Our laboratories feed their flow-injection analysers with water samples and acid digests by hand.
We want a benchtop autosampler whose arm moves a probe in three directions over racks of tubes, so that runs can go on unattended.

1. Volume: 400 a year. It sells as a mid-priced instrument, so cost matters, but not before reliability.
2. It holds at once 60 tubes of 16 x 100 mm (bore 13.5, filled to 75 mm) and 30 tubes of 38 x 200 mm (bore 35, digests made up to 150 ml). Full racks lift out by hand.
3. The probe goes to within 10 mm of the small tubes' bottoms, and reaches at least the top 50 ml of each digest. It must not touch a tube's wall.
4. Travel, as our host software has it: 307 mm along the bench, 246 mm front to back, 164 mm down. Speed: 200 mm/s level and 140 mm/s upright, with 50 g of probe and sample line.
5. Between samples, all of the probe's outside that a sample has wetted is rinsed. The optional pump (24 V, 0.4 A, 3 mm hose) gives 400 ml/min. Waste falls through a 6.4 mm hose.
6. A probe driven onto a closed tube stays straight. Level moves with the probe in a tube must be impossible.
7. Spills of 2 litres stay in the machine. Splashes of acid must not reach the electrics.
8. Room on the bench: 480 mm wide, 480 mm deep and 720 mm high with the probe up, hoses and plugs apart. Mass without tubes: 16 kg at most.
9. Supply: 230 V by a standard IEC lead, 60 W at most. Ports: one RS232, one RS232/485, four relay contacts, eight inputs.
10. The sample line is 1.6 mm tube in a 1/4-28 flat-bottom union.
11. A lower version for short cups should share the working parts.

**Design reasoning**

## Heights decide the layout

Travel down is 164 mm, but the large tubes are 200 mm tall. I therefore stack the heights first, measured from the bench:

- The large rack's floor lies at 23, so those rims stand at 223.
- The raised tip stands at 279, 56 above them. Its lowest point is 115.
- The small rack's floor is raised to 113. A sampling dip of 160 puts the tip at 119, 6 above the small tubes' bottoms.
- In a 35 bore, 150 ml stands up to about z = 187. The tip reaches 68 below that: 68 x 9.6 cm² gives about 65 ml.

The bottom of a digest is out of reach. The rack's end plates have rows of rivet holes, so its floor can be set higher, but only for shorter vessels: at the dip the probe's holder comes down to 228, only 4.8 above these rims.

## Arm from one side, or a bridge

| Choice | Option | Verdict |
|---|---|---|
| Frame | bridge with a second rail in front | rail stands over the tray's wet front, where racks are lifted out |
| | arm held at the rear | taken; its sag must be checked |
| Level drives | screw, 8 mm lead | 200 mm/s needs 1,500 rpm |
| | belt, 40 mm a turn | taken; 300 rpm |
| Z motor | on the slider | 126 g more at the arm's end, and a cable along the arm |
| | on the carriage, with a square shaft | taken; no wire runs along the arm |

The housing stands on a separate plinth. Its four bolt positions are the same in tray, plinth and base pan, so a low version can take a shorter plinth. It can't do without one, because the housing is wider than the tray and would land on its lip. Racks and well would be new.

## Sag and play at the probe

Arm, slider and line tip the carriage by about 1.2 N m. Two 12 mm shafts, 95.5 apart, take this as 1.2 / 0.0955 = 13 N each. Over the 379 span each bends 13 x 379³ / (48 x 200,000 x 1,018) = 0.07 mm, which drops the arm's end by about 0.5 mm. Shafts of 10 mm would double that.

Play adds more at the lowered tip, 300 below the arm:

- Slider on its guide rod: 0.1 / 26 x 300 = 1.2 mm.
- Rod in its bushes: 0.1 / 37 x 300 = 0.8 mm.

With the sag, that is about 2.5 mm along the arm. Across it, the second guide rod allows 0.1 / 36 x 300 = 0.8 mm and the bushes 0.8 mm. Together this makes 3.0 mm. A rack can also sit 0.5 off each way on its pins, which adds 0.7. That uses 3.7 of the 5.4 mm free in a small tube that stands upright but loose in its 17 mm hole; a leaning tube and its round bottom leave less.

Cone pins set each rack at two opposite corners, and the host is taught the rack's corners.

## Motors too weak to do harm

I set each driver's current by what a stall may do, then check that enough force is left.

| Axis | Need | Stall force | Used |
|---|---|---|---|
| X | 1.5 kg x 2 m/s² + friction = 4 N | 0.42 x 0.7/1.7 N m over 6.37 mm = 27 N | 13 N |
| Y | 0.14 kg and dry friction, under 3 N | 0.18 x 0.65/0.8 over 6.37 = 23 N | 11 N |
| Z | 0.1 kg to lift and friction, under 3 N | 0.14 x 0.45/1 over 6 = 10.5 N | 5 N |

The X belt is set to 14 N a side and the Y belt to 12 N. Both are more than the force used, so neither belt goes slack in work, wherever its slide stands. Both motors slide 2.4 mm in slots for this.

The free 109 mm of probe, 1.6 outside and 0.8 bore, buckles at π² x 193,000 x 0.30 / (2 x 109)² = 12 N. At 0.45 A a stalled Z motor and the rod's weight would press with 11.5 N, which leaves next to nothing for the impact. Z therefore runs at 0.3 A on its way down: 0.14 x 0.3/1 over 6 = 7 N, or 8 N with the weight. Upward it keeps 0.45 A, as 5 x 0.3/0.45 = 3.3 N would barely lift it.

The impact comes on top. The rod has 0.1 kg, and the motor's rotor, taken as 20 g cm², counts as 0.06 kg more. At 140 mm/s they bring 0.5 x 0.16 x 0.14² = 1.6 mJ. The 4 N left would take this up over 0.4 mm, for which the probe must bow 8 mm aside. So Z passes the rims, from z = 249 to 203, at 40 mm/s. That leaves 0.13 mJ and 0.03 mm, which is π² x 2.4² / (16 x 109): a bow of 2.4 mm. It strains the probe to 12 x 2.4 x 0.8 / 0.30 = 77 MPa, and even soft 316 tube springs back from that. The slow stretch costs 0.8 s a dip.

## No level move with the probe down

A sensor on the rod would need a wire along the arm. Instead, an M12 thread on the Z coupling moves a small nut 7.6 mm over the whole stroke. Its blade shades a light gate on the carriage except in the rod's top 20 mm. X and Y move only while the gate sees light.

This gearing down makes the gate coarse: its switching point may lie 10 to 30 below the top. At 30 the tip still stands 25 above the tallest tube. The gate is therefore an interlock only, and Z takes its zero on its top stop. Since a processor can fail, a circuit on the board also blocks the X and Y step pulses while the gate is dark. The gate pulls its output low in light, and a resistor on the board pulls it high otherwise, so a break in any of its three wires blocks them too.

## Rinse, spills and acid

The well stands where the probe rests at home. Rinse enters a 7 mm bore under the tip, wells over its mouth and leaves by a 12 mm bore beside it. With sample surfaces kept under z = 200, a dip wets 81 mm of probe; the wash dip of 163 rinses 88 mm. The bore leaves 2.7 mm beside the probe, so at full play it may brush the wall.

The well is 202 tall on 1.2 sheet. A 3 mm doubler under the tray leads a knock into the plinth.

The tray's lip stands 18.8 above its floor: 41.0 x 37.4 x 1.88 cm = 2.9 litres. Inside the housing a shelf lies over the mains parts and the board; two motors and the light gates stay above it. Splashes through the front panel's slot can reach these, and covers won't fit: the X belt runs 2.7 mm above its gate, the Z motor 4 mm from the rear panel. That slot needs brush strips round the arm. Still to be worked out are their holders, and bristles that close again behind an arm 51 wide; the strips' drag on X and the heat they keep in are to be tested. The slot in the arm's cover begins 12 mm in front of the Y gate, because drops would fall on the gate through a longer one. The shelf's rear edge is folded up and sealed with foam; what runs off its front drains through the base pan into the tray.

Whether the probe's 316 tube bears the digests isn't shown. The laboratories must first name their acids and strengths; the tube may need another material.

## What the main pieces are made of

At 400 a year, sheet needs no tools of its own. Only the end caps justify moulds.

| Pieces | Material | Process | What it asks |
|---|---|---|---|
| Tray, plinth, racks, arm cover | 304, 1 to 2 mm | laser, fold | open corners; tray and cover welded |
| Base pan, shelf, brackets | galvanised steel | laser, fold | clinch nuts where no thread fits |
| Front, rear, lid | DC01, powder-coated | laser; front and lid folded | masked earth point |
| End plates | 5052, 2 mm | laser, fold, ream | shaft seats reamed in one jig |
| Carriage | 6061, anodised | milled | three set-ups |
| Arm spine | 6061, 6 mm | laser, tap | flat; threads in its edges |
| Slider, tip block, pinion | acetal | milled; hobbed | runs dry |
| Z rod, guide rods, square shaft | 303 | turned, sawn | rack teeth cut in the rod |
| Well block | PVC | sawn, milled, drilled | lower bore end plugged |
| End caps | ABS V0 | moulded | draft, even walls |

Bought parts include the steppers, belts, pulleys, ball bushes, hard-chromed shafting, light gates, 24 V supply, inlet, sockets and probe fittings.

## Wires and hoses

Two motor cables and two sensors' wires reach the carriage in one rolling loop of 8 mm conduit, held at both ends. The pump plugs into the rear panel; its hose runs in the open to the well, so no hose passes through the housing.

## Assembly and service

Tray, plinth and base pan come first, then left plate and shelf with the X drive. The carriage is built complete with its arm and threaded on its shafts; the right plate closes the frame. The rear panel comes with supply, board, inlet and sockets on it. With the lid still off, the Z gate is set: the rod is stepped 20 down, and the gate slides until it switches. Well, probe, racks and hoses follow. Three rear screws free the lid. A window in the spine lets a new Y belt pass under its clamp.

## Check against the brief

| Need | Verdict |
|---|---|
| 1 Cost | not costed; parts, moulds and hours are to be priced before release |
| 1 Reliability | not shown: a life must be agreed, and the harness loop, belts and dry slides run for it |
| 2 Tubes | met: 12 x 5 = 60 and 6 x 5 = 30 places, in holes of 17 and 40 mm |
| 2 Lifting | not met yet for the small rack, which has a handle in front only: a hold at its rear is still to be drawn; to be tested for the large one, which weighs about 9 kg full and has a grip at each end, 44 N a hand |
| 3 Depth | met: 6 mm from small tubes' bottoms, 10 allowed; about 65 ml of a digest, 50 asked |
| 3 Wall contact | to be tested: 3.7 mm of 5.4 used, with upright tubes |
| 4 Travel | met: 307, 246, 164; the last rows lie 1.4 and 1.6 before the stops |
| 4 Speed | missed at the rims, which Z passes at 40 mm/s on its way down, not 140; the rest to be tested under load |
| 5 Rinsed length | met: 88 mm for 81 |
| 5 Rinse flow | to be tested, also with the probe against the bore's wall, which may call for a wider bore; the drain should pass about 640 ml/min, the pump gives 400 |
| 5 Pump and hoses | met: 24 V, 1 A socket for 0.4 A; barbs for 3 and 6.4 mm hose |
| 6 Probe stays straight | to be tested: 8 N against 12 N, and a bow of 2.4 mm at the impact |
| 6 Interlock | to be tested, with the processor halted and with each of the gate's wires cut: 25 mm clear at worst, enforced by processor and circuit |
| 7 Spill | met for what falls within the tray: it holds 2.9 litres, against 2 |
| 7 Splashes | not met yet for the motors and gates above the shelf; the rest to be tested |
| 8 Size | met: 424 wide over the caps, 435 deep from mains switch to rack handle, 642 high; 480, 480 and 720 allowed |
| 8 Mass | 14.0 kg estimated, 16 allowed; to be weighed |
| 9 Power | to be measured |
| 9 Lead and ports | met: IEC C14 inlet; two 9-way sockets and one 25-way, where contacts and inputs take 4 x 2 + 8 + 1 = 17 |
| 10 Union | met: 1/4-28 nut and flat-bottom ferrule for 1.6 mm tube |
| 11 Low version | met for housing and drives, which keep their four bolt positions; its plinth, racks and well aren't drawn yet |

Each hand lifts 9 x 9.8 / 2 = 44 N of the full large rack. A second handle like the front one would reach 20 mm out at the rear, where the housing stands 10 mm behind the rack. The rear grip therefore stands upright: folded from the tray's 1.2 sheet and spot-welded to the end plate, with a window above the rims. Fingers have 30 mm over the rims and 20 mm behind the window's lip. At 267 its top is higher than the tip may be in a level move, but the probe's path ends 13 mm in front of it.

The model below still lacks the brush strips and the small rack's rear hold, and it can't be released without them.

A known trade-off is the digest left below the probe. Two more points stay open:

- Speed at the rims: the laboratories are to be asked whether 40 mm/s will do there. If not, the probe must be stiffer.
- Z has no brake. When power fails, friction and the motor's detent must hold the rod's 1 N, which is 6 mN m at the motor. This is to be measured; if the rod sinks, Z needs a brake.

design.py (build123d, millimetres) builds the pieces and their assembly, and ends with product, the parts list, where each made piece names the folder of its shop programs. Part 1 of 4:

FILE: design.py
"""Benchtop XYZ autosampler, raised build, with a 60-hole and a 30-hole rack."""
import math

from build123d import *


YEARLY = 400
X, Y, Z = Vector(1, 0, 0), Vector(0, 1, 0), Vector(0, 0, 1)  # along the arm, along the housing, up
SIDES = (-1, 1)

# Standard holes
CLEAR = {3: 3.4, 4: 4.5, 5: 5.5}
SHORT_TAP, LONG_TAP = 6, 7.5  # depths of blind M3 and M4 threads
CLINCH = {3: (4.2, 6.3, 1.5), 4: (5.4, 7.9, 2)}  # self-clinching nut: hole, body, height

# Tray and plinth; heights from the floor
FOOT_D, FOOT_H = 20, 6
STAINLESS_T = 1.2
TRAY_REAR, TRAY_FRONT, TRAY_HALF, TRAY_LIP = -103, 309, 188, 20
FEET = [(285, s * 164) for s in SIDES] + [(-80, s * 150) for s in SIDES]
DECK_Z = FOOT_H + STAINLESS_T
BASE_Z = 160
PLINTH_H = BASE_Z - DECK_Z
PLINTH_HALF, PLINTH_REAR = TRAY_HALF - STAINLESS_T - 0.2, TRAY_REAR + STAINLESS_T + 0.2
PLINTH_T, PLINTH_BACK_T, PLINTH_FLANGE, PLINTH_LIFT = 2, 1, 22, 0.8
PLINTH_BOLTS = [(x, s * 175) for s in SIDES for x in (-19, -87)]
TRAY_BOLTS = PLINTH_BOLTS + [(-12, y) for y in (-140, 0, 140)]

# Housing; heights from the plinth's top, x from the front panel's face
DEPTH, HALF, HEIGHT = 106, 191.5, 299
MIDDLE = -DEPTH / 2
FRONT_T, COVER_T, PAN_T, SHELF_T, PLATE_T = 1.5, 1, 1.5, 1.5, 2
REAR_X = -DEPTH + 2 * COVER_T  # inner face of the rear panel
INSIDE = HALF - PLATE_T
SLOT_HALF, SLOT_LOW, SLOT_HIGH, SLOT_RETURN = 187.5, 242.5, 281.5, 6.5
PAN_HALF, PAN_FLANGE, PAN_EARTH_AT, PAN_END_IN = 185, 24, (-45, -140), 7
PAN_DRAINS, PAN_DRAIN_D = [(-14, s * 60) for s in SIDES], 6
PLATE_H, PLATE_FLANGE, PLATE_SCREWS = 283, 19.5, [(x, 14) for x in (-20, -85)]
KNOCKOUT_AT, KNOCKOUT_D, KNOCKOUT_WEB = (-22, 213), 11, 2
PAN_SCREWS = [(s * 125, 15) for s in SIDES]
FRONT_SCREWS, PANEL_SINK = [(s * 181, 225) for s in SIDES], 5.5
REAR_SCREWS = [(s * 181, h) for s in SIDES for h in (60, 215)]
LID_SCREWS = [(y, 289) for y in (-160, 0, 160)]
LID_NOTCH_W, LID_NOTCH_H = COVER_T + 1, HEIGHT - PLATE_H + 1  # in the rear panel, from the lid's outer corner
SHELF_H, SHELF_FRONT, SHELF_REAR, SHELF_FLANGE = 163, -5, -99, 16
SHELF_SCREWS, SHELF_TAB = [(x, SHELF_H - 10) for x in (-20, -90)], 18
UPSTAND_HALF, FOAM_HALF, FOAM_T, FOAM_SUNK = 177.5, 170, 7, 1.2
GROMMET_AT, GROMMET_HOLE, GROMMET_BORE = (-62, -75), 16, 12
LOOP_D, LOOP_X, LOOP_FROM, LOOP_BEND_Y = 8, -86.5, -35, -10  # the harness's rolling loop
LOOP_TIE_V, LOOP_TIE_H, CLIP_W, CLIP_T, CLIP_SCREW = -20, -32, 10, 1, 9.5
TIE_W, TIE_T = 2.5, 1
TIE_HOLES = [LOOP_TIE_H + s * (LOOP_D + TIE_T) / 2 for s in SIDES]

# End caps; across from their middle, depth outward from the rim
CAP_DEPTH, CAP_LOW, CAP_SEAM, CAP_WALL, CAP_DRAFT = 20.5, -15, 240, 3, 1
GROOVE_PITCH, GROOVE_DEPTH, GROOVE_W, GROOVE_RETURN = 5, 1.2, 2.6, 12
GROOVES = [low + k * GROOVE_PITCH for low in (0, 223) for k in range(4)]
GRIP_W, GRIP_LOW, GRIP_TOP, GRIP_DEPTH, GRIP_SLOPE = 61, 166, 217, 14.5, 17
OVAL_W, OVAL_H, OVAL_AT, OVAL_DEPTH = 62, 18.5, 69, 9
CAP_SCREWS, CAP_SEAT = (OVAL_AT, 209), 2.5
CROWN = (18.8, 15.5, 10.5)  # depth of the upper cap at its foot, middle and top
CROWN_WALL, CROWN_DRAFT = 2.5, 1.5
CROWN_SCREWS = [(s * 42, 290) for s in SIDES]  # their heads stand beside the way of the carriage's keeper screws

# Rear panel and what it carries, as (y, height)
INLET_AT, SUPPLY_AT, BOARD_AT, EARTH_AT = (-145, 62), (-42, 96), (96, 95), (-145, 115)
SUPPLY_HOLES = [(a * 52.5, b * 38.5) for a in SIDES for b in SIDES]
BOARD_L, BOARD_W, BOARD_T, BOARD_R, BOARD_POST = 140, 100, 1.6, 2, 8
BOARD_HOLES = [(a * 65, b * 45) for a in SIDES for b in SIDES]
PLUGS = {"power": (-63, -22), "x motor": (-42, 43), "y motor": (-16, 43), "z motor": (10, 43), "x home": (29, 43), "arm homes": (47, 43),
         "pump": (-63, 0), "host": (-46, -43), "link": (-22, -43), "io": (28, -43)}  # on the board, from its middle
PORT_H = 35
DE9, DB25 = (30.8, 25, 17), (53, 47, 38.4)  # D-sub: flange, screw pitch, shell
PORTS = {"host": (38, DE9), "link": (76, DE9), "io": (130, DB25)}
VENTS = [(-110 + 10 * k, 30, 24) for k in range(11)]  # all below the electrics; warm air leaves past the shelf's front edge
PUMP_AT, PUMP_NECK, PUMP_FLATS, PUMP_L, PUMP_TAGS = (8, PORT_H), 12, 11, 14, (0, -4, 4)  # DC barrel socket 5.5 x 2.1; tags: pin, sleeve, switch
PUMP_FLANGE, PUMP_FLANGE_H, PUMP_MOUTH, PUMP_DEEP, PUMP_PIN, PUMP_TAG, PUMP_NUT, PUMP_NUT_H = 13.8, 2, 6.3, 10, 2, (2.2, 0.4, 4.5), 14, 4.3

# Axes: where the probe stands as drawn, and how far each slide runs from there
ROD_X, ROD_Y, ARM_Z = 42, -143, 418
X_RANGE, Y_RANGE, Z_RANGE = (-7.5, 299.5), (-2, 244), (-164, 0)

# Bought drive parts
NEMA_PILOT, NEMA_SHAFT = 22, 5
X_MOTOR = dict(side=42.3, pitch=31, length=40, reach=22, deep=4.5)  # NEMA 17
Y_MOTOR = dict(side=35, pitch=26, length=34, reach=22, deep=4)  # NEMA 14
Z_MOTOR = dict(side=42.3, pitch=31, length=20, reach=22, deep=4.5)  # NEMA 17
BELT_PITCH, BELT_W, BELT_BACK, BELT_LAND, BELT_TOOTH = 2, 6, 0.38, 0.25, 0.7  # GT2
PULLEY_TEETH, PULLEY_MID, PULLEY_SCREW_H = 20, 11.5, 3.5
PITCH_R = PULLEY_TEETH * BELT_PITCH / (2 * math.pi)
BELT_R = PITCH_R + BELT_BACK
CLAMP_L, CLAMP_T, CLAMP_LOW, CLAMP_TOP, CLAMP_HEEL, CLAMP_GROOVE = 14, 3, -3.5, 9.5, 5, 1.3
CLAMP_SCREWS, CLAMP_HOLE, CLAMP_GRIP = [(s * 3.5, 6) for s in SIDES], 3.2, BELT_LAND + BELT_BACK
CLAMP_TEETH = [((k + 0.5) * BELT_PITCH, 0) for k in range(-4, 4)]
BEARING_BORE, BEARING_D, BEARING_W, BEARING_RING = 3, 7, 3, 4.3  # 683
BEARING_SEAT = BEARING_D - 0.01
BUSH_D, BUSH_L = 21, 30
SENSOR_L, SENSOR_W, SENSOR_BASE, SENSOR_H, SENSOR_PITCH = 24.7, 6.3, 3.2, 10.8, 19
HOME_BUFFER_H, FAR_BUFFER_H, BUFFER_H = 9, 3, 3

SHAFT_D, SHAFT_X, SHAFT_H, SHAFT_TAP = 12, -21, (16.5, -79), 18.5  # heights from the square shaft's axis
SHAFT_LEAD, WASHER_T, DOWEL_D, DOWEL_BORE, DOWEL_IN, DOWEL_OUT, DOWEL_LEAD = 0.5, 1.2, 8, 5.3, 5.5, PLATE_T - 0.2, 0.3
DOWEL_SEAT, SHAFT_SEAT = DOWEL_D - 0.03, DOWEL_D + 0.02  # reamed: in the shaft, in the end plate
X_BELT_X, X_BELT_Z, X_MOTOR_Y, X_SPAN = -56, 339.5, 165.5, 345
TAKE_UP = 2.4
X_IDLER_Y = X_MOTOR_Y - X_SPAN
X_CLAMP_V, FLAG_W, FLAG_T, FLAG_TIP_Z = -9.5, 18, 1.5, 328
FLAG_X = X_BELT_X + BELT_R
X_SENSOR_AT = (FLAG_X + FLAG_T / 2, -165)
FLAG_WEB_H, FLAG_LEG, FLAG_SCREWS = -64, 12.5, [(X_CLAMP_V + s * 4.5, -57.5) for s in SIDES]
X_BUFFER_AT = (SHAFT_X, 248)
IDLER_D, IDLER_RIM_D, IDLER_H, IDLER_RIM, IDLER_SHOULDER, SHIM_T = 10.8, 14.6, 7.6, 0.6, 6.2, 0.5
POST_D, POST_H = 18, X_BELT_Z - IDLER_H / 2 - SHIM_T - BASE_Z - SHELF_H

# Arm; v across from the probe, h from the square shaft's axis
ARM_NEAR, ARM_FAR, ARM_LOW, ARM_TOP, ARM_ROOT, ARM_TIP, ARM_T = -21.5, 29.5, -11, 17, -4, 308, 1
ARM_SLOT_W, ARM_SLOT = 14, (31, 297)  # begins 12 in front of the Y home sensor
SIDE_SCREWS, TOP_SCREW, TIP_SCREW_V = (5.5, 143, 280), (15, 23), -12.5
SPINE_TOP, SPINE_T = -4, 6
SPINE_MID = SPINE_TOP - SPINE_T / 2
SPINE_NEAR, SPINE_FAR, SPINE_END = ARM_NEAR + ARM_T, ARM_FAR - ARM_T, ARM_TIP - ARM_T
SPINE_SLOT, SPINE_SLOT_R = (20, 296, -7, 18.7), 3.5
SPINE_TAPER, SPINE_TAPER_L = 1.5, 15  # its tip clears the cover's welded corners
BELT_WINDOW = (230, 270, -13.5, 0)  # here a new Y belt is slipped under its loosened clamp

# Carriage, its nose and the tip block
CAR_BACK, CAR_FRONT, CAR_HALF, CAR_TOP, CAR_WAIST, CAR_LOW = -34, -8, BUSH_L, 34, -27, -92
NOSE_X, TIP_X, NOSE_NEAR, NOSE_FAR, NOSE_STEP = 19, 297, -20, 28, (-4.5, 4.5)
NOSE_TOP = ARM_TOP - ARM_T
CAR_POCKET, CAR_POCKET_R, CAR_POCKET_DEPTH = (-23, 23, -22, -9), 6.4, 12
TIP_L, TIP_STEP_H, SHAFT_WAY = SPINE_END - TIP_X - 0.5, 6, 6.2
GUIDE_D, GUIDES, GUIDE_FROM, GUIDE_TO, GUIDE_LEAD = 6, [(22, 3), (-14, 10.5)], 9, 303, 0.5
ROOT_SCREWS = [(-2, 0), (12, 0), (-2, 22)]
TIP_SCREWS, TIP_SEAT, TIP_WAY, BUFFER_HOLE = [(302, 0), (302, 15.5)], GUIDE_TO - TIP_X + 0.5, 5.5, 3
KEEPERS = [(SHAFT_X, v, h + BUSH_D / 2 + 3) for h, ends in zip(SHAFT_H, ((-CAR_HALF, CAR_HALF), (-CAR_HALF, 0))) for v in ends]
Y_SENSOR_AT, Y_BUFFER_AT = (8, 4.5, 11.2), (23, 11)
BRACKET_T, BRACKET_R = 2, 1.6
Y_BELT_V, Y_BELT_H, Y_MOTOR_X, Y_MOTOR_H, Y_SPAN = -12.5, 0.3, -57, -18, 350
Y_IDLER_X = Y_MOTOR_X + Y_SPAN
Y_BRACKET_SCREWS, Y_BRACKET_LEG, TONGUE_LEG = [(v, -8.5) for v in (-25, 22)], 14, 25
MODULE, PINION_TEETH = 0.5, 24
Z_MOTOR_X, Z_FLOAT, Z_BRACKET_NEAR, SPACER_L = -80, 1, 4, 14
Z_BRACKET_SCREWS = [(-30, v) for v in (9, 24)]
COUPLING_D, COUPLING_PITCH, COUPLING_THREAD, COUPLING_RELIEF, COUPLING_HUB_D = 12, 1.75, (-63, -47), 3, 9.5
COUPLING_BACK, COUPLING_FRONT, COUPLING_SCREWS = -73, -37, (-69.5, -41)
COUPLING_NOSE, COUPLING_FLOOR = 4.8, Z_MOTOR_X + Z_MOTOR["reach"] + 0.5
FLAG_NUT_X, FLAG_NUT_L, FLAG_NUT_SIDE, BLADE_T, BLADE_TOP, EAR_W, EAR_OUT = -56.5, 9, 16, 1.5, 15.5, 9, 19
Z_SWITCH, Z_SENSOR_SLIDE, Z_SENSOR_EAR = 20, 4, 14  # the sensor is set to switch so far below the rod's top stop; its slots span over two of the nut's pitches
Z_BEAM_X = FLAG_NUT_X - Z_SWITCH * COUPLING_PITCH / (math.pi * MODULE * PINION_TEETH)
STAY_D, STAY_L, STAY_IN, STAY_V, STAY_PRESS = 4, 40, 8, 22, 0.02
SQUARE, SQUARE_FROM, SQUARE_SHOULDER, SQUARE_FLAT, SQUARE_FLAT_L, SQUARE_LEAD, SQUARE_CORNERS = 4, -46, 3.8, 1.2, 5, 2, 5.8

SLIDER_BACK, SLIDER_FRONT, SLIDER_NEAR, SLIDER_FAR, SLIDER_TOP, SLIDER_LOW = -18, 8, -19.5, 27.5, 15, -14
BELLY_NEAR, BELLY_FAR, WING_NEAR, WING_FAR = Y_BELT_V + BELT_R, 17.5, 5, -3.4
BELLY_STEP, BELLY_RAMP = 1.3, (0.5, 4.5)  # room for the Y idler's rims
Y_CLAMP_U, WING_BACK, FLAG_PIN_D, FLAG_PIN_IN = -11, -1, 2, 6
PINION_W, JOURNAL_D, JOURNAL_L, BACKLASH = 6, 8, 4.9, 0.08
PINION_R, RACK_PITCH = MODULE * PINION_TEETH / 2, MODULE * math.pi
PINION_SEAT, PINION_ROOM = 14, PINION_W / 2 + 0.1
ROD_BUSH_D, ROD_BUSH_L, ROD_BUSH_RIM, ROD_BUSH_RIM_H, ROD_WAY = 8, 7, 11.5, 4, 6.4
ROD_BUSH_SEAT, PINION_BORE = ROD_BUSH_L + 0.2, SLIDER_FRONT + PINION_ROOM + JOURNAL_L
PLASTIC_PRESS, SLIDE_PLAY, PINION_PLAY, SPIGOT_PLAY, WING_FLOAT = 0.09, 0.1, 0.08, 0.04, 0.6

# Rod and probe; heights from the square shaft's axis
ROD_D, ROD_TOP = 6, 187
ROD_BORE, SPIGOT_D, SPIGOT_L = 2, 4, 5
ROD_SHOULDER = SLIDER_LOW - ROD_BUSH_RIM_H
RACK_V = ROD_D / 2 - MODULE
PINION_V = RACK_V + PINION_R
RACK_GAPS = range(-4, 111)
FOOT_GUIDE_D, FOOT_GUIDE_L, FOOT_GUIDE_SCREW, PROBE_SCREW, NOTCH_W, NOTCH_H = 9, 12, 9, 4.2, 4, 2
FOOT_GUIDE_FLOOR = FOOT_GUIDE_L - SPIGOT_L - 0.5
COLLAR_D, COLLAR_H, COLLAR_PRESS = 7.6, 4, 0.03
NUT_D, NUT_H, NUT_THREAD, NUT_PITCH, NUT_SHANK = 10, 8, 6.35, 0.907, 8  # 1/4-28 UNF, for the sample line's flat-bottom union
NUT_RECESS_D, NUT_RECESS, NUT_RELIEF_D, NUT_RELIEF = COLLAR_D + 0.2, COLLAR_H - 0.2, 5.1, 1.4
PROBE_D, PROBE_BORE, PROBE_HOLE, PROBE_TIP, PROBE_TOP = 1.6, 0.8, 1.7, -139, 224
PROBE_SCREW_L, PAD_D, PAD_OUT = 4, 1.5, 0.75  # M3 set screw and its nylon tip
PROBE_TAP, PROBE_CORE = (FOOT_GUIDE_D - PROBE_D) / 2, FOOT_GUIDE_D / 2  # depths of its blind hole
HUB_D, HUB_BORE, HUB_L, TIP_CAP_D, TIP_CAP_H = 3.6, 2.6, 3.5, 5, 2.5

# Wash well; from the middle of its foot
WELL_AT, WELL_SIDE, WELL_WALL, WELL_R, WELL_H, WELL_SUNK = (35, -141), 28, 1.2, 2, 202, 5
WELL_INSIDE = WELL_SIDE - 2 * WELL_WALL
WELL_PLUG = WELL_INSIDE - 0.2
WASH_AT, WASH_MOUTH, WASH_BORE = (ROD_X - WELL_AT[0], ROD_Y - WELL_AT[1]), 8.5, 7
DRAIN_AT, DRAIN_D = (-4.5, 1), 12
DRAIN_PORT_H, DRAIN_THREAD, DRAIN_PITCH, DRAIN_CORE, DRAIN_TAP, DRAIN_HOLE = 109, 9.728, 0.907, 8.8, 12, 10.5  # Rp 1/8; the elbow's taper seals with PTFE tape where its barbs point down
BLOCK_SIDE, BLOCK_R, BLOCK_LOW, BLOCK_SCREW_X, BLOCK_SCREW_H = 25, 1, 90, -6, 6
BLOCK_H, BLOCK_Y = WELL_H - WELL_SUNK - BLOCK_LOW, (WELL_INSIDE - BLOCK_SIDE) / 2
NECK_SIDE, NECK_R, NECK_H = 23.8, 1.5, 5  # the block's top is rebated all round for its sealant
DRAIN_DEPTH = WELL_H - WELL_SUNK - DRAIN_PORT_H + 5
BORE_PLUG_D, BORE_PLUG_L, BORE_PLUG_SEAT, BORE_PLUG_LEAD = 8, 7, 8.1, 0.3
INLET_H, INLET_THREAD, INLET_CORE, INLET_TAP, INLET_DEPTH, INLET_HOLE = 101, 6, 5, 9, 13, 10  # the wash inlet, in the well's far side
WELL_FOOT_H, WELL_SCREWS = 6, [(s * 7, 0) for s in SIDES]
WEEP_D, WEEP_H = 4, WELL_FOOT_H + 1.5
WELL_BOLTS = [(WELL_AT[0] + x, WELL_AT[1] + y) for x, y in WELL_SCREWS]
DOUBLER_T, DOUBLER_SINK, DOUBLER = 3, 8.96, [(-96, -184), (52, -184), (52, -122), (-28, -122), (-28, -163), (-96, -163)]
DOUBLER_BOLTS = WELL_BOLTS + [p for p in TRAY_BOLTS if p[1] < 0]
ELBOW_STEM, ELBOW_GAP, ELBOW_BODY, ELBOW_OUT, BARB_STEM, FITTING_HEX, FITTING_HEX_H, SEAL_T, SEAL_GAP = 10, 0.8, 11, 8, 7, 8, 4, 1, 0.8
DRAIN_HOSE, WASH_HOSE = (9.6, 6.4), (5, 3)

# Racks; from the middle of their underside
RACK_T, RACK_H, RACK_FLANGE, RACK_HOLE_PITCH, RIVET_DROP, RIVET_D = 1, 172, 12, 6, 8, 2.4
SMALL = dict(at=(178.5, -105), length=248, width=105, grid=(12, 5), pitch=19.25, hole=17, rivets=37.5, levels=(172, 136, 106))
LARGE = dict(at=(157, 67.5), length=293, width=225.5, grid=(6, 5), pitch=43.8, hole=40, rivets=98.5, levels=(172, 100, 16))
# Tubes: 16 x 100 in the small rack, 38 x 200 in the large one. No rim stands above z = 223.2, and no sample above z = 200, which is 4 under the rinse.
# So the probe guide stays above every rim, 81 of the probe is wetted at most, and the well rinses 88.
SAMPLE_DIP, WASH_DIP = 160, 163
HANDLE_W, HANDLE_AT, HANDLE_OUT, HANDLE_LIP, HANDLE_ANGLE = 64, 151, 14, 11, 55
REAR_GRIP_W, REAR_GRIP_IN, REAR_GRIP_LIFT, REAR_GRIP_LEG, REAR_GRIP_TOP = 108, 15, 2, 30, 260
REAR_GRIP_WINDOW, REAR_GRIP_LIP, REAR_GRIP_RELIEF = (84, 206, 246), 5.5, 2  # window: width, foot and top
PIN_D, PIN_TIP_D, PIN_H, PIN_LAND, PIN_TAP = 10, 2, 12, 2, 5.6
PIN_IN = RACK_T + PIN_D / 2 + 0.5
RACK_PINS = [(r["at"][0] + s * (r["length"] / 2 - PIN_IN), r["at"][1] + s * (r["width"] / 2 - PIN_IN)) for r in (SMALL, LARGE) for s in SIDES]

UP = (Align.CENTER, Align.CENTER, Align.MIN)
DOWN = (Align.CENTER, Align.CENTER, Align.MAX)


# Features that many pieces use

def facing(point, way):
    """A place whose z axis points that way."""
    return Plane(origin=point, z_dir=way).location


def block(x0, x1, y0, y1, z0, z1, mode=Mode.ADD):
    with Locations(((x0 + x1) / 2, (y0 + y1) / 2, (z0 + z1) / 2)):
        Box(abs(x1 - x0), abs(y1 - y0), abs(z1 - z0), mode=mode)


def drill(points, way, d, depth, tip=False):
    """Holes that go in from these points along way; with tip they end in the drill's point."""
    with Locations(*[facing(p, way) for p in points]):
        Cylinder(d / 2, depth, align=UP, mode=Mode.SUBTRACT)
    if tip:
        with Locations(*[facing(Vector(p) + way * depth, way) for p in points]):
            Cone(d / 2, 0, 0.3 * d, align=UP, mode=Mode.SUBTRACT)


def tap(points, way, d, depth):
    """Blind tapped holes: the thread, and the core hole that runs on under it."""
    pitch = {3: 0.5, 4: 0.7, 5: 0.8, 8: 1.25}[d]
    drill(points, way, d, depth)
    drill(points, way, d - pitch, depth + 2 * pitch, tip=True)


def seat(points, way, d, depth, lead=0.4):
    """Bores that take a fit, with a lead-in chamfer."""
    drill(points, way, d, depth)
    with Locations(*[facing(p, way) for p in points]):
        Cone(d / 2 + lead, d / 2, lead, align=UP, mode=Mode.SUBTRACT)


def flange(a, b, web, inward, length, t, radius=None, angle=90, relief=(0, 0), wrap=0):
    """An edge flange on the outside corner line a to b. web points into the parent face and inward through it.
    relief: slots beside its two ends; wrap: how far the leg runs on past them to close a corner."""
    a, b, outer, turn = Vector(a), Vector(b), (radius or t) + t, math.radians(angle)
    plane = Plane(origin=a, x_dir=web, z_dir=web.cross(inward))
    run, back = (b - a).normalized(), outer * math.tan(turn / 2)
    leg, centre = Vector(-math.cos(turn), math.sin(turn)), Vector(back, outer)
    on = lambda r, share: centre + Vector(-math.sin(turn * share), -math.cos(turn * share)) * r
    for start, size, reach in ((0, (b - a).length, back), (-relief[0], relief[0], back + t), ((b - a).length, relief[1], back + t)):
        if size:
            with BuildSketch(Plane(origin=a + run * start, x_dir=web, z_dir=plane.z_dir)) as corner:
                Rectangle(reach, t, align=Align.MIN)
            extrude(corner.sketch, size, dir=run, mode=Mode.SUBTRACT)
    with BuildSketch(plane) as bend:
        with BuildLine():
            ThreePointArc(*[on(outer, k) for k in (0, 0.5, 1)])
            ThreePointArc(*[on(outer - t, k) for k in (0, 0.5, 1)])
            Line(on(outer, 0), on(outer - t, 0))
            Line(on(outer, 1), on(outer - t, 1))
        make_face()
    extrude(bend.sketch, (b - a).length, dir=run)
    with BuildSketch(Plane(origin=a - run * wrap, x_dir=web, z_dir=plane.z_dir)) as wall:
        Polygon(on(outer, 1), on(outer - t, 1), on(outer - t, 1) + leg * (length - back), on(outer, 1) + leg * (length - back), align=None)
    extrude(wall.sketch, (b - a).length + 2 * wrap, dir=run)


def turned(*outline):
    """The half section (radius, z) of a round piece."""
    with BuildSketch(Plane.XZ) as section:
        Polygon(*outline, align=None)
    return section.sketch


def flange_holes(motor):
    return [(a * motor["pitch"] / 2, b * motor["pitch"] / 2) for a in SIDES for b in SIDES]


def motor_cutout(motor, plane, slide, angle=0):
    """Slots for the pilot and screws of a NEMA flange, which slides so far at that angle."""
    with BuildSketch(plane) as holes:
        for spot, d in [((0, 0), NEMA_PILOT + 0.2)] + [(p, CLEAR[3]) for p in flange_holes(motor)]:
            with Locations(spot):
                SlotCenterToCenter(slide, d, rotation=angle)
    return holes.sketch


# Tray and plinth

def make_tray():  # its corners are welded shut; the beads are left off
    t, bend = STAINLESS_T, 2 * STAINLESS_T
    with BuildPart() as tray:
        block(TRAY_REAR + bend, TRAY_FRONT - bend, bend - TRAY_HALF, TRAY_HALF - bend, 0, t)
        for s in SIDES:
            flange((TRAY_REAR + bend, s * TRAY_HALF, 0), (TRAY_FRONT - bend, s * TRAY_HALF, 0), Y * -s, Z, TRAY_LIP, t, wrap=bend)
        for x, web in ((TRAY_REAR, X), (TRAY_FRONT, -X)):
            flange((x, bend - TRAY_HALF, 0), (x, TRAY_HALF - bend, 0), web, Z, TRAY_LIP, t, wrap=t - 0.2)
        drill([(*p, 0) for p in FEET], Z, CLINCH[3][0], t)
        drill([(*p, 0) for p in TRAY_BOLTS + WELL_BOLTS], Z, CLEAR[4], t)
        drill([(*p, 0) for p in RACK_PINS], Z, 3.2, t)
    return tray.part


def make_rack_pin():
    """Its cone leads in a rack's corner that is set down up to 4 aside."""
    with BuildPart() as pin:
        revolve(turned((0, 0), (PIN_D / 2, 0), (PIN_D / 2, PIN_LAND), (PIN_TIP_D / 2, PIN_H), (0, PIN_H)), Axis.Z)
        tap([(0, 0, 0)], Z, 3, PIN_TAP)
    return pin.part


def make_plinth():
    t, bend = PLINTH_T, 2 * PLINTH_T
    rear, toe = PLINTH_REAR + PLINTH_BACK_T, PLINTH_HALF - PLINTH_FLANGE - t
    with BuildPart() as plinth:
        block(-t, 0, bend - PLINTH_HALF, PLINTH_HALF - bend, PLINTH_LIFT, PLINTH_H)
        for s in SIDES:
            y = s * PLINTH_HALF
            flange((0, y, bend + 0.5), (0, y, PLINTH_H - bend - 0.5), Y * -s, -X, -rear, t, wrap=0.5)
            for z, web in ((0, Z), (PLINTH_H, -Z)):
                flange((-bend - t, y, z), (rear, y, z), web, Y * -s, PLINTH_FLANGE, t)
        flange((0, -toe, 0), (0, toe, 0), Z, -X, PLINTH_FLANGE, t, relief=(t, t))
        drill([(*p, 0) for p in TRAY_BOLTS], Z, CLINCH[4][0], t)
        drill([(*p, PLINTH_H) for p in PLINTH_BOLTS], -Z, CLINCH[4][0], t)
    return plinth.part


def make_plinth_back():
    with BuildPart() as back:
        with BuildSketch(Plane.YZ):
            Rectangle(2 * PLINTH_HALF, PLINTH_H - PLINTH_T, align=(Align.CENTER, Align.MIN))
        extrude(amount=PLINTH_BACK_T)
    return back.part


def make_doubler():
    """Lies under the tray, and leads a knock on the wash well into the plinth."""
    with BuildPart() as doubler:
        with BuildSketch() as outline:
            Polygon(*DOUBLER, align=None)
            fillet(outline.vertices(), 5)
        extrude(amount=DOUBLER_T)
        with Locations(*[facing((*p, 0), -Z) for p in DOUBLER_BOLTS]):
            CounterSinkHole(CLEAR[4] / 2, DOUBLER_SINK / 2, DOUBLER_T, 90)
    return doubler.part


# Chassis

def make_base_pan():
    """What runs off the shelf's front edge drains through it into the tray."""
    t, rear, front = PAN_T, REAR_X + PAN_END_IN, -FRONT_T - PAN_END_IN
    with BuildPart() as pan:
        block(REAR_X, -FRONT_T, -PAN_HALF, PAN_HALF, 0, t)
        block(rear, front, -INSIDE, INSIDE, 0, t)
        for x, web in ((REAR_X, X), (-FRONT_T, -X)):
            flange((x, -PAN_HALF, 0), (x, PAN_HALF, 0), web, Z, PAN_FLANGE, t)
        for s in SIDES:
            flange((rear, s * INSIDE, 0), (front, s * INSIDE, 0), Y * -s, Z, PAN_FLANGE, t)
        drill([(*p, 0) for p in PLINTH_BOLTS], Z, CLEAR[4], t)
        drill([(*p, 0) for p in PAN_DRAINS], Z, PAN_DRAIN_D, t)
        drill([(*PAN_EARTH_AT, 0)], Z, 4, t)
        drill([(0, *p) for p in PAN_SCREWS], -X, CLINCH[3][0], DEPTH)
        drill([(x, -INSIDE, h) for x, h in PLATE_SCREWS], Y, CLINCH[4][0], 2 * INSIDE)
    return pan.part


def end_plate(s):
    """The plate at that end of the housing; its outer face lies on y = 0."""
    t, inward, start = PLATE_T, Y * -s, PAN_FLANGE + 3
    with BuildPart() as plate:
        block(REAR_X, -FRONT_T, 0, -s * t, 0, PLATE_H)
        flange((-FRONT_T, 0, start), (-FRONT_T, 0, SLOT_LOW - 6), -X, inward, PLATE_FLANGE, t, relief=(t, t))
        flange((REAR_X, 0, start), (REAR_X, 0, SLOT_LOW - 14), X, inward, PLATE_FLANGE, t, relief=(t, t))
        drill([(SHAFT_X, 0, ARM_Z - BASE_Z + h) for h in SHAFT_H], inward, SHAFT_SEAT, t)  # reamed in one jig
        drill([(x, 0, h) for x, h in SHELF_SCREWS], inward, CLEAR[3], t)
        drill([(MIDDLE, 0, h) for h in CAP_SCREWS], inward, CLINCH[3][0], t)
        drill([(x, 0, h) for x, h in PLATE_SCREWS], inward, CLEAR[4], t)
        drill([(-FRONT_T, y - s * HALF, h) for y, h in FRONT_SCREWS if y * s > 0], -X, CLINCH[3][0], t)
        drill([(REAR_X, y - s * HALF, h) for y, h in REAR_SCREWS if y * s > 0], X, CLINCH[3][0], t)
        with BuildSketch(Plane.XZ):
            with Locations(KNOCKOUT_AT):
                Circle(KNOCKOUT_D / 2)
                for turn in (0, 90):
                    Rectangle(KNOCKOUT_D, KNOCKOUT_WEB, rotation=turn, mode=Mode.SUBTRACT)
        extrude(amount=t, both=True, mode=Mode.SUBTRACT)
    return plate.part


def make_left_plate():
    return end_plate(-1)


def make_right_plate():
    return end_plate(1)


def make_shelf():
    """Carries the X drive and the harness loop. Its upstand is sealed to the rear panel, and it has no open hole over the electrics,
    so splashes run off its front edge. Its top lies on z = 0."""
    t = SHELF_T
    with BuildPart() as shelf:
        block(SHELF_REAR, SHELF_FRONT, -INSIDE, INSIDE, -t, 0)
        flange((SHELF_FRONT, -INSIDE, 0), (SHELF_FRONT, INSIDE, 0), -X, -Z, SHELF_FLANGE, t)
        for s in SIDES:
            for x, h in SHELF_SCREWS:
                flange((x - SHELF_TAB / 2, s * INSIDE, 0), (x + SHELF_TAB / 2, s * INSIDE, 0), Y * -s, -Z, SHELF_FLANGE, t, relief=(2, 2))
        flange((SHELF_REAR, -UPSTAND_HALF, -t), (SHELF_REAR, UPSTAND_HALF, -t), X, Z, SHELF_FLANGE + t, t, relief=(2, 2))
        extrude(motor_cutout(X_MOTOR, Plane.XY.shift_origin((X_BELT_X, X_MOTOR_Y, 0)), TAKE_UP, 90), -t, mode=Mode.SUBTRACT)
        drill([(X_BELT_X, X_IDLER_Y, 0)], -Z, CLEAR[3], t)
        drill([(X_SENSOR_AT[0] + s * SENSOR_PITCH / 2, X_SENSOR_AT[1], 0) for s in SIDES] + [(LOOP_X + CLIP_SCREW, LOOP_FROM, 0)], -Z, CLINCH[3][0], t)
        drill([(*GROMMET_AT, 0)], -Z, GROMMET_HOLE, t)
        drill([(x, -INSIDE, h - SHELF_H) for x, h in SHELF_SCREWS], Y, CLINCH[3][0], 2 * INSIDE)
    return shelf.part


# Covers

def make_front_panel():
    t = FRONT_T
    with BuildPart() as panel:
        block(-t, 0, -HALF + 0.3, HALF - 0.3, 0, SLOT_HIGH)
        block(-t, 0, -SLOT_HALF, SLOT_HALF, SLOT_LOW, SLOT_HIGH, Mode.SUBTRACT)
        flange((0, t - SLOT_HALF, SLOT_LOW), (0, SLOT_HALF - t, SLOT_LOW), -Z, -X, SLOT_RETURN, t, relief=(t, t))
        with Locations(*[facing((0, *p), X) for p in PAN_SCREWS + FRONT_SCREWS]):
            CounterSinkHole(CLEAR[3] / 2, PANEL_SINK / 2, t, 90)
    return panel.part


def pump_neck(play=0):
    with BuildSketch() as neck:
        Circle((PUMP_NECK + play) / 2)
        Rectangle(2 * PUMP_NECK, PUMP_FLATS + play, mode=Mode.INTERSECT)
    return neck.sketch


def make_rear_panel():
    with BuildPart() as panel:
        with BuildSketch(Plane.YZ):
            Rectangle(2 * HALF - 0.6, HEIGHT - 3, align=(Align.CENTER, Align.MIN))
            with Locations(*[(s * HALF, HEIGHT) for s in SIDES]):
                Rectangle(2 * LID_NOTCH_W, 2 * LID_NOTCH_H, mode=Mode.SUBTRACT)  # room for the lid's end flanges
            holes = [(PAN_SCREWS + REAR_SCREWS, CLEAR[3]), (LID_SCREWS, CLINCH[3][0]), ([EARTH_AT], 4),
                     ([Vector(SUPPLY_AT) + Vector(p) for p in SUPPLY_HOLES], CLEAR[3]), ([Vector(BOARD_AT) + Vector(p) for p in BOARD_HOLES], CLINCH[3][0]),
                     ([(INLET_AT[0] + s * 20, INLET_AT[1]) for s in SIDES], CLINCH[3][0]),
                     ([(y + s * port[1] / 2, PORT_H) for y, port in PORTS.values() for s in SIDES], 3.2)]
            for spots, d in holes:
                with Locations(*spots):
                    Circle(d / 2, mode=Mode.SUBTRACT)
            with Locations(INLET_AT):
                RectangleRounded(27.5, 47.5, 2, mode=Mode.SUBTRACT)  # IEC 60320 C14 inlet with switch and fuse
            for y, port in PORTS.values():
                with Locations((y, PORT_H)):
                    RectangleRounded(port[2] + 2, 10.4, 2.5, mode=Mode.SUBTRACT)  # D-sub shell
            add(Pos(PUMP_AT) * pump_neck(0.2), mode=Mode.SUBTRACT)  # socket for the wash pump
            for y, h, length in VENTS:
                with Locations((y, h)):
                    SlotOverall(length, 3.5, rotation=90, mode=Mode.SUBTRACT)
        extrude(amount=-COVER_T)
    return panel.part


def make_lid():
    """Its top lies on z = 0."""
    t, lip = COVER_T, HEIGHT - SLOT_HIGH - 0.2
    with BuildPart() as lid:
        block(-DEPTH + 2 * t, -2 * t, 2 * t - HALF, HALF - 2 * t, -t, 0)
        for x, web in ((0, -X), (-DEPTH, X)):
            flange((x, 2 * t - HALF, 0), (x, HALF - 2 * t, 0), web, -Z, lip, t, wrap=2 * t - 0.2)
        for s in SIDES:
            flange((-DEPTH + 2 * t, s * HALF, 0), (-2 * t, s * HALF, 0), Y * -s, -Z, HEIGHT - PLATE_H, t)
        drill([(-DEPTH, y, h - HEIGHT) for y, h in LID_SCREWS], X, CLEAR[3], t)
        drill([(MIDDLE + x, -HALF, h - HEIGHT) for x, h in CROWN_SCREWS], Y, 3.2, 2 * HALF)
    return lid.part


def cap_body(grow):
    """The lower cap's drafted block, with all faces but the rim moved by grow."""
    with BuildPart() as body:
        with BuildSketch():
            with Locations((0, (CAP_LOW + CAP_SEAM) / 2)):
                Rectangle(DEPTH + 2 * grow, CAP_SEAM - CAP_LOW + 2 * grow)
        extrude(amount=CAP_DEPTH + grow, taper=CAP_DRAFT)
        fillet(body.edges().group_by(Axis.Z)[1] + body.edges().group_by(Axis.Z)[-1], 1.5)
    return body.part


def cap_recesses(grow):
    """The grip pocket and the oval recess, widened by grow."""
    with BuildPart() as recesses:
        for z, low, draft in ((CAP_DEPTH, GRIP_LOW - 1.5 * grow, 0), (CAP_DEPTH - GRIP_DEPTH - grow, GRIP_LOW + GRIP_SLOPE - 0.35 * grow, 0.6)):
            with BuildSketch(Plane.XY.offset(z)):
                with Locations((0, low)):
                    RectangleRounded(GRIP_W + 2 * (grow - draft), GRIP_TOP + grow - draft - low, 2 + grow, align=(Align.CENTER, Align.MIN))
        loft(ruled=True)
        fillet(recesses.faces().sort_by(Axis.Z)[0].edges(), 1.2)
        with BuildSketch(Plane.XY.offset(CAP_DEPTH)):
            with Locations((0, OVAL_AT)):
                SlotOverall(OVAL_W + 2 * grow, OVAL_H + 2 * grow)
        extrude(amount=-OVAL_DEPTH - grow, taper=3)
        fillet(recesses.faces().filter_by(Plane.XY).sort_by(Axis.Z)[1].edges(), 4 + grow)
    return recesses.part


def lower_cap_outside():
    """The lower cap before it is hollowed: grooves, recesses and screw wells."""
    half, start = DEPTH / 2, CAP_DEPTH - GROOVE_RETURN
    with BuildPart() as grooves:
        with BuildSketch(Plane.YZ):
            for h in GROOVES:
                Polygon((h - 0.8, start), (h + 0.8, start), (h + GROOVE_W / 2, CAP_DEPTH), (h - GROOVE_W / 2, CAP_DEPTH), align=None)
        extrude(amount=half + 1, both=True)
        with BuildSketch(Plane.XZ) as land:
            edge = half - 0.3 - GROOVE_DEPTH
            Polygon((-half, start), (half, start), (edge, CAP_DEPTH - GROOVE_DEPTH), (-edge, CAP_DEPTH - GROOVE_DEPTH), align=None)
            fillet(land.vertices().group_by(Axis.Y)[-1], 1)
        extrude(amount=HEIGHT, both=True, mode=Mode.SUBTRACT)
        for s in SIDES:  # two pips bridge the upper grooves
            block(s * GRIP_W / 2 - 1, s * GRIP_W / 2 + 1, GROOVES[-2] - 2, CAP_SEAM, start, CAP_DEPTH, Mode.SUBTRACT)
    with BuildPart() as cap:
        add(cap_body(0))
        add(grooves.part, mode=Mode.SUBTRACT)
        add(cap_recesses(0), mode=Mode.SUBTRACT)
        with Locations(*[(0, h, CAP_SEAT) for h in CAP_SCREWS]):
            Cone(3.1, 3.5, CAP_DEPTH, align=UP, mode=Mode.SUBTRACT)
        drill([(0, h, 0) for h in CAP_SCREWS], Z, CLEAR[3], CAP_SEAT)
    return cap.part


def lower_cap_room():
    """What the mould's core forms: the hollow, less the recesses' walls and the screw bosses."""
    with BuildPart() as room:
        add(cap_body(-CAP_WALL))
        add(cap_recesses(2.5), mode=Mode.SUBTRACT)
        with Locations(*[(0, h, 0) for h in CAP_SCREWS]):
            Cone(5.1, 5.5, CAP_DEPTH, align=UP, mode=Mode.SUBTRACT)
    return room.part


def make_lower_cap():
    with BuildPart() as cap:
        add(lower_cap_outside())
        add(lower_cap_room(), mode=Mode.SUBTRACT)
    return cap.part


def crown_body(wall):
    """The upper cap's crowned block, from its lower edge; with wall, the room inside it, which is open below."""
    tall = HEIGHT - CAP_SEAM - 0.4
    with BuildPart() as body:
        with BuildSketch():
            with Locations((0, -2 * wall)):
                Rectangle(DEPTH - 2 * wall, tall + wall, align=(Align.CENTER, Align.MIN))
        extrude(amount=CAP_DEPTH + 1, taper=CROWN_DRAFT)
        with BuildSketch(Plane.YZ):
            with BuildLine():
                foot, middle, top = [(k * tall / 2, depth - wall) for k, depth in enumerate(CROWN)]
                ThreePointArc(foot, middle, top)
                Polyline(top, (tall, 0), (-10, 0), (-10, foot[1]), foot)
            make_face()
        extrude(amount=DEPTH, both=True, mode=Mode.INTERSECT)
        fillet([e for e in body.edges() if e.center().Z > 1 and e.center().Y > 2], 0.8 if wall else 2.5)
    return body.part


def upper_cap_room():
    bosses = [(x, h - CAP_SEAM - 0.4, 0) for x, h in CROWN_SCREWS]
    with BuildPart() as room:
        add(crown_body(CROWN_WALL))
        with Locations(*bosses):
            Cone(2.9, 3.2, CAP_DEPTH, align=UP, mode=Mode.SUBTRACT)
        with Locations(*bosses):
            Cone(1.22, 1.1, 9.3, align=UP)  # pilot for a 3 mm thread-forming screw
    return room.part


def make_upper_cap():
    with BuildPart() as cap:
        add(crown_body(0))
        add(upper_cap_room(), mode=Mode.SUBTRACT)
    return cap.part


def make_controller_board():
    with BuildPart() as board:
        with BuildSketch():
            RectangleRounded(BOARD_L, BOARD_W, BOARD_R)
        extrude(amount=BOARD_T)
        drill([(*p, 0) for p in BOARD_HOLES], Z, 3.2, BOARD_T)
    return board.part


# X axis

def make_x_shaft():
    """Linear shafting, sold hard-chromed and finished to h6 (11.989 to 12), as the ball bushes need it; nothing more is done to its running face.
    Its ground ends space the end plates, and a hollow dowel in each locates it there."""
    with BuildPart() as shaft:
        Cylinder(SHAFT_D / 2, 2 * INSIDE)
        chamfer(shaft.edges().filter_by(GeomType.CIRCLE), SHAFT_LEAD)
        for s in SIDES:
            end = [(0, 0, s * INSIDE)]
            seat(end, Z * -s, DOWEL_SEAT, DOWEL_IN, DOWEL_LEAD)
            drill(end, Z * -s, DOWEL_D - 0.2, DOWEL_IN + 0.5, tip=True)
            tap(end, Z * -s, 5, SHAFT_TAP)
    return shaft.part


def make_shaft_dowel():
    """The shaft's face lies on z = 0."""
    r, bore = DOWEL_D / 2, DOWEL_BORE / 2
    with BuildPart() as dowel:
        revolve(turned((bore, -DOWEL_IN), (r - DOWEL_LEAD, -DOWEL_IN), (r, DOWEL_LEAD - DOWEL_IN), (r, DOWEL_OUT - DOWEL_LEAD), (r - DOWEL_LEAD, DOWEL_OUT), (bore, DOWEL_OUT)), Axis.Z)
    return dowel.part


def make_idler():
    r, rim, bore = IDLER_D / 2, IDLER_RIM_D / 2, BEARING_SEAT / 2
    with BuildPart() as idler:
        revolve(turned((bore + 0.3, 0), (rim, 0), (rim, IDLER_RIM), (r, IDLER_RIM), (r, IDLER_H - IDLER_RIM), (rim, IDLER_H - IDLER_RIM), (rim, IDLER_H),
                       (IDLER_SHOULDER / 2, IDLER_H), (IDLER_SHOULDER / 2, 2 * BEARING_W), (bore, 2 * BEARING_W), (bore, 0.3)), Axis.Z)
    return idler.part


def make_idler_post():
    with BuildPart() as post:
        revolve(turned((1.5, 0), (POST_D / 2, 0), (POST_D / 2, POST_H), (1.5, POST_H)), Axis.Z)  # M3 through
    return post.part


def make_belt_bracket():
    """Reaches back from the carriage to the X belt's clamp; its tip is the flag for the X home sensor. The top of its web lies on z = 0."""
    top, half = ARM_Z + FLAG_WEB_H, FLAG_W / 2
    with BuildPart() as bracket:
        block(FLAG_X, CAR_BACK, -half, half, -FLAG_T, 0)
        flange((FLAG_X, -half, 0), (FLAG_X, half, 0), X, -Z, top - FLAG_TIP_Z, FLAG_T)
        flange((CAR_BACK, -half, -FLAG_T), (CAR_BACK, half, -FLAG_T), -X, Z, FLAG_LEG, FLAG_T)
        drill([(CAR_BACK, v - X_CLAMP_V, h - FLAG_WEB_H) for v, h in FLAG_SCREWS], -X, CLEAR[3], FLAG_T)
        drill([(FLAG_X, v, X_BELT_Z - top + h) for v, h in CLAMP_SCREWS], X, CLINCH[3][0], FLAG_T)
    return bracket.part


def make_belt_clamp():
    """Seats on its heel, and so locks the belt's teeth in the vee grooves on z = 0."""
    half, end = CLAMP_GROOVE * math.tan(math.radians(30)), BELT_W / 2
    with BuildPart() as clamp:
        block(-CLAMP_L / 2, CLAMP_L / 2, CLAMP_LOW, CLAMP_TOP, 0, CLAMP_T)
        block(-CLAMP_L / 2, CLAMP_L / 2, CLAMP_HEEL, CLAMP_TOP, -CLAMP_GRIP, 0)
        with BuildSketch(Plane.XZ.offset(-end)):
            with Locations(*CLAMP_TEETH):
                Polygon((-half, 0), (half, 0), (0, CLAMP_GROOVE), align=None)
        extrude(amount=end - CLAMP_LOW, mode=Mode.SUBTRACT)
        with Locations(*[(x, end, 0) for x, _ in CLAMP_TEETH]):
            Cone(half, 0, CLAMP_GROOVE, align=UP, mode=Mode.SUBTRACT)
        drill([(*p, CLAMP_T) for p in CLAMP_SCREWS], -Z, CLAMP_HOLE, CLAMP_T + CLAMP_GRIP)
    return clamp.part


# Carriage and arm

def carriage_outline():
    with BuildSketch() as outline:
        Polygon((-CAR_HALF, CAR_LOW), (0, CAR_LOW), (0, CAR_WAIST), (CAR_HALF, CAR_WAIST), (CAR_HALF, CAR_TOP), (-CAR_HALF, CAR_TOP), align=None)
        fillet(outline.vertices().sort_by_distance((0, CAR_WAIST))[0], 8)
    return outline.sketch


def nose_outline(top=NOSE_TOP, step=NOSE_STEP, wire_way=True):
    """What fills the arm's section at each end, cut away for the Y belt."""
    with BuildSketch() as outline:
        Polygon((NOSE_NEAR, step[1]), step, (step[0], SPINE_TOP), (NOSE_FAR, SPINE_TOP), (NOSE_FAR, top), (NOSE_NEAR, top), align=None)
        fillet(outline.vertices().group_by(Axis.Y)[-1], 1.5)
        fillet(outline.vertices().sort_by_distance(step)[0], 3)
        if wire_way:
            with Locations((Y_SENSOR_AT[1], top)):
                SlotOverall(12, 6, rotation=90, mode=Mode.SUBTRACT)
    return outline.sketch


def tip_outline():
    """Its step leaves room to slip a new belt over the idler."""
    return nose_outline(NOSE_TOP - 0.5, (NOSE_STEP[0], TIP_STEP_H), wire_way=False)


def window(v0, v1, h0, h1, radius=0):
    with BuildSketch() as outline:
        with Locations((v0, h0)):
            Rectangle(v1 - v0, h1 - h0, align=Align.MIN)
        if radius:
            fillet(outline.vertices(), radius)
    return outline.sketch


BELT_TUNNEL = (ARM_NEAR, NOSE_STEP[0], SPINE_TOP, NOSE_STEP[1], 3)
SENSOR_POCKET = (Y_SENSOR_AT[1] - 13.2, Y_SENSOR_AT[1] + 13.2, Y_SENSOR_AT[2] - 3.6, NOSE_TOP + 6, 3)

def make_carriage():
    with BuildPart() as carriage:
        extrude(Plane.YZ.offset(CAR_BACK) * carriage_outline(), CAR_FRONT - CAR_BACK, dir=X)
        extrude(Plane.YZ.offset(CAR_FRONT) * nose_outline(), NOSE_X - CAR_FRONT, dir=X)
        extrude(Plane.YZ.offset(CAR_BACK) * window(*BELT_TUNNEL), CAR_FRONT - CAR_BACK, dir=X, mode=Mode.SUBTRACT)
        extrude(Plane.YZ.offset(CAR_FRONT) * window(*CAR_POCKET, CAR_POCKET_R), CAR_POCKET_DEPTH, dir=-X, mode=Mode.SUBTRACT)
        extrude(Plane.YZ.offset(NOSE_X) * window(*SENSOR_POCKET), NOSE_X - Y_SENSOR_AT[0], dir=-X, mode=Mode.SUBTRACT)
        seat([(SHAFT_X, -CAR_HALF, h) for h in SHAFT_H], Y, BUSH_D, 2 * CAR_HALF)  # H7 for 12 x 21 x 30 linear ball bushes
        seat([(NOSE_X, *p) for p in GUIDES], -X, GUIDE_D, NOSE_X - GUIDE_FROM)
        drill([(NOSE_X, PINION_V, 0)], -X, SHAFT_WAY, NOSE_X - CAR_BACK)
        seat([(CAR_BACK, PINION_V, 0)], X, BEARING_SEAT, BEARING_W)  # 683 bearing
        seat([(CAR_BACK, STAY_V, 0)], X, STAY_D - STAY_PRESS, STAY_IN + 0.5)
        drill([(CAR_BACK, STAY_V, 0)], X, STAY_D - 0.2, STAY_IN + 1.5, tip=True)
        for x, v, h in KEEPERS:
            tap([(x, v, h)], Y if v < 0 else -Y, 4, LONG_TAP)
        tap([(x, v, SPINE_TOP) for x, v in ROOT_SCREWS], Z, 4, LONG_TAP)
        tap([(*TOP_SCREW, NOSE_TOP)], -Z, 3, SHORT_TAP)
        tap([(Y_SENSOR_AT[0], Y_SENSOR_AT[1] + s * SENSOR_PITCH / 2, Y_SENSOR_AT[2]) for s in SIDES], -X, 3, SHORT_TAP)
        tap([(CAR_BACK, *p) for p in Y_BRACKET_SCREWS + FLAG_SCREWS], X, 3, LONG_TAP)
        tap([(*p, CAR_TOP) for p in Z_BRACKET_SCREWS], -Z, 3, LONG_TAP)
    return carriage.part


def make_y_bracket():
    t, half, tongue = BRACKET_T, Y_MOTOR["side"] / 2 + 1.5, LOOP_X + LOOP_D / 2
    near, far, top = Y_BELT_V - half, Y_BRACKET_SCREWS[1][0] + 6, Y_MOTOR_H + t
    with BuildPart() as bracket:
        block(Y_MOTOR_X - half + 1, CAR_BACK, near, far, Y_MOTOR_H, top)
        block(tongue, CAR_BACK, LOOP_TIE_V - 5, LOOP_TIE_V + 5, Y_MOTOR_H, top)  # tongue for the harness's tie
        flange((tongue, LOOP_TIE_V - 5, top), (tongue, LOOP_TIE_V + 5, top), X, -Z, TONGUE_LEG, t, BRACKET_R)
        flange((CAR_BACK, near, Y_MOTOR_H), (CAR_BACK, far, Y_MOTOR_H), -X, Z, Y_BRACKET_LEG, t, BRACKET_R)
        extrude(motor_cutout(Y_MOTOR, Plane((Y_MOTOR_X, Y_BELT_V, Y_MOTOR_H)), TAKE_UP), t, mode=Mode.SUBTRACT)
        drill([(CAR_BACK, *p) for p in Y_BRACKET_SCREWS], -X, CLEAR[3], t)
        drill([(tongue, LOOP_TIE_V, h) for h in TIE_HOLES], X, CLEAR[3], t)
    return bracket.part


def make_z_bracket():
    """The motor floats in its slots until the coupling has centred it. The narrow top leaves all four screws of the Y motor open from above.
    The home sensor slides 2 each way in its slots, which takes up wherever the flag nut's thread starts (0.9) and the play of the holes."""
    t, half, top = BRACKET_T, Z_MOTOR["side"] / 2, CAR_TOP + BRACKET_T
    near, far = Z_BRACKET_NEAR, PINION_V + half
    with BuildPart() as bracket:
        block(Z_MOTOR_X, SHAFT_X, near, far, CAR_TOP, top)
        block(Z_BEAM_X - Z_SENSOR_EAR / 2, Z_BEAM_X + Z_SENSOR_EAR / 2, PINION_V - SENSOR_PITCH / 2 - 5, near, CAR_TOP, top)  # ear for the home sensor
        flange((Z_MOTOR_X, near, top), (Z_MOTOR_X, far, top), X, -Z, top + half, t, BRACKET_R)
        block(Z_MOTOR_X, Z_MOTOR_X + t, PINION_V - half, near, -half, half)
        extrude(motor_cutout(Z_MOTOR, Plane((Z_MOTOR_X, PINION_V, 0), Y, X), Z_FLOAT, 90), t, mode=Mode.SUBTRACT)
        drill([(*p, top) for p in Z_BRACKET_SCREWS], -Z, CLEAR[3], t)
        with BuildSketch(Plane.XY.offset(top)):
            with Locations(*[(Z_BEAM_X, PINION_V + s * SENSOR_PITCH / 2) for s in SIDES]):
                SlotCenterToCenter(Z_SENSOR_SLIDE, CLEAR[3])
        extrude(amount=-t, mode=Mode.SUBTRACT)
    return bracket.part


def make_spine():
    with BuildPart() as spine:
        with BuildSketch(Plane.XY.offset(SPINE_TOP)):
            Polygon((CAR_FRONT, SPINE_NEAR), (SPINE_END - SPINE_TAPER_L, SPINE_NEAR), (SPINE_END, SPINE_NEAR + SPINE_TAPER),
                    (SPINE_END, SPINE_FAR - SPINE_TAPER), (SPINE_END - SPINE_TAPER_L, SPINE_FAR), (CAR_FRONT, SPINE_FAR), align=None)
        extrude(amount=-SPINE_T)
        for opening in (SPINE_SLOT, BELT_WINDOW):
            extrude(Plane.XY.offset(SPINE_TOP) * window(*opening, SPINE_SLOT_R), SPINE_T, dir=-Z, mode=Mode.SUBTRACT)
        drill([(*p, SPINE_TOP) for p in ROOT_SCREWS], -Z, CLEAR[4], SPINE_T)
        drill([(*p, SPINE_TOP) for p in TIP_SCREWS], -Z, CLEAR[3], SPINE_T)
        drill([(Y_IDLER_X, Y_BELT_V, SPINE_TOP)], -Z, 3, SPINE_T)  # M3 through
        tap([(x, SPINE_NEAR, SPINE_MID) for x in SIDE_SCREWS], Y, 3, SHORT_TAP)
        tap([(x, SPINE_FAR, SPINE_MID) for x in SIDE_SCREWS], -Y, 3, SHORT_TAP)
        tap([(SPINE_END, TIP_SCREW_V, SPINE_MID)], -X, 3, SHORT_TAP)
    return spine.part


def make_tip_block():
    with BuildPart() as tip:
        extrude(Plane.YZ * tip_outline(), TIP_L, dir=X)
        seat([(0, *p) for p in GUIDES], X, GUIDE_D, TIP_SEAT)
        seat([(0, PINION_V, 0)], X, BEARING_SEAT, BEARING_W)  # 683 bearing, trapped by the shaft's shoulder
        drill([(0, PINION_V, 0)], X, TIP_WAY, TIP_L)
        drill([(0, *Y_BUFFER_AT)], X, BUFFER_HOLE, TIP_L)
        tap([(x - TIP_X, v, SPINE_TOP) for x, v in TIP_SCREWS], Z, 3, LONG_TAP)
    return tip.part


def make_arm_cover():  # its tip is welded and ground; the beads are left off
    t, bend, tall = ARM_T, 2 * ARM_T, ARM_TOP - ARM_LOW
    with BuildPart() as cover:
        block(ARM_ROOT, ARM_TIP - bend, ARM_NEAR + bend, ARM_FAR - bend, ARM_TOP - t, ARM_TOP)
        for v, web in ((ARM_NEAR, Y), (ARM_FAR, -Y)):
            flange((ARM_ROOT, v, ARM_TOP), (ARM_TIP - bend, v, ARM_TOP), web, -Z, tall, t)
            block(ARM_TIP - bend, ARM_TIP, v, v + web.Y * t, ARM_LOW, ARM_TOP - bend)
        flange((ARM_TIP, ARM_NEAR + bend, ARM_TOP), (ARM_TIP, ARM_FAR - bend, ARM_TOP), -X, -Z, tall, t, wrap=t - 0.15)
        with BuildSketch(Plane.XY.offset(ARM_TOP)):
            with Locations((sum(ARM_SLOT) / 2, 0)):
                SlotOverall(ARM_SLOT[1] - ARM_SLOT[0], ARM_SLOT_W)
        extrude(amount=-t, mode=Mode.SUBTRACT)
        drill([(x, ARM_NEAR, SPINE_MID) for x in SIDE_SCREWS], Y, CLEAR[3], ARM_FAR - ARM_NEAR)
        drill([(*TOP_SCREW, ARM_TOP)], -Z, CLEAR[3], t)
        with BuildSketch(Plane.YZ.offset(ARM_TIP)):
            with Locations((TIP_SCREW_V, ARM_LOW)):
                SlotCenterToCenter(2 * (SPINE_MID - ARM_LOW), CLEAR[3], rotation=90)
        extrude(amount=-t, mode=Mode.SUBTRACT)
    return cover.part


def make_guide_rod():
    with BuildPart() as rod:
        Cylinder(GUIDE_D / 2, GUIDE_TO - GUIDE_FROM, align=UP)
        chamfer(rod.edges().filter_by(GeomType.CIRCLE), GUIDE_LEAD)
    return rod.part
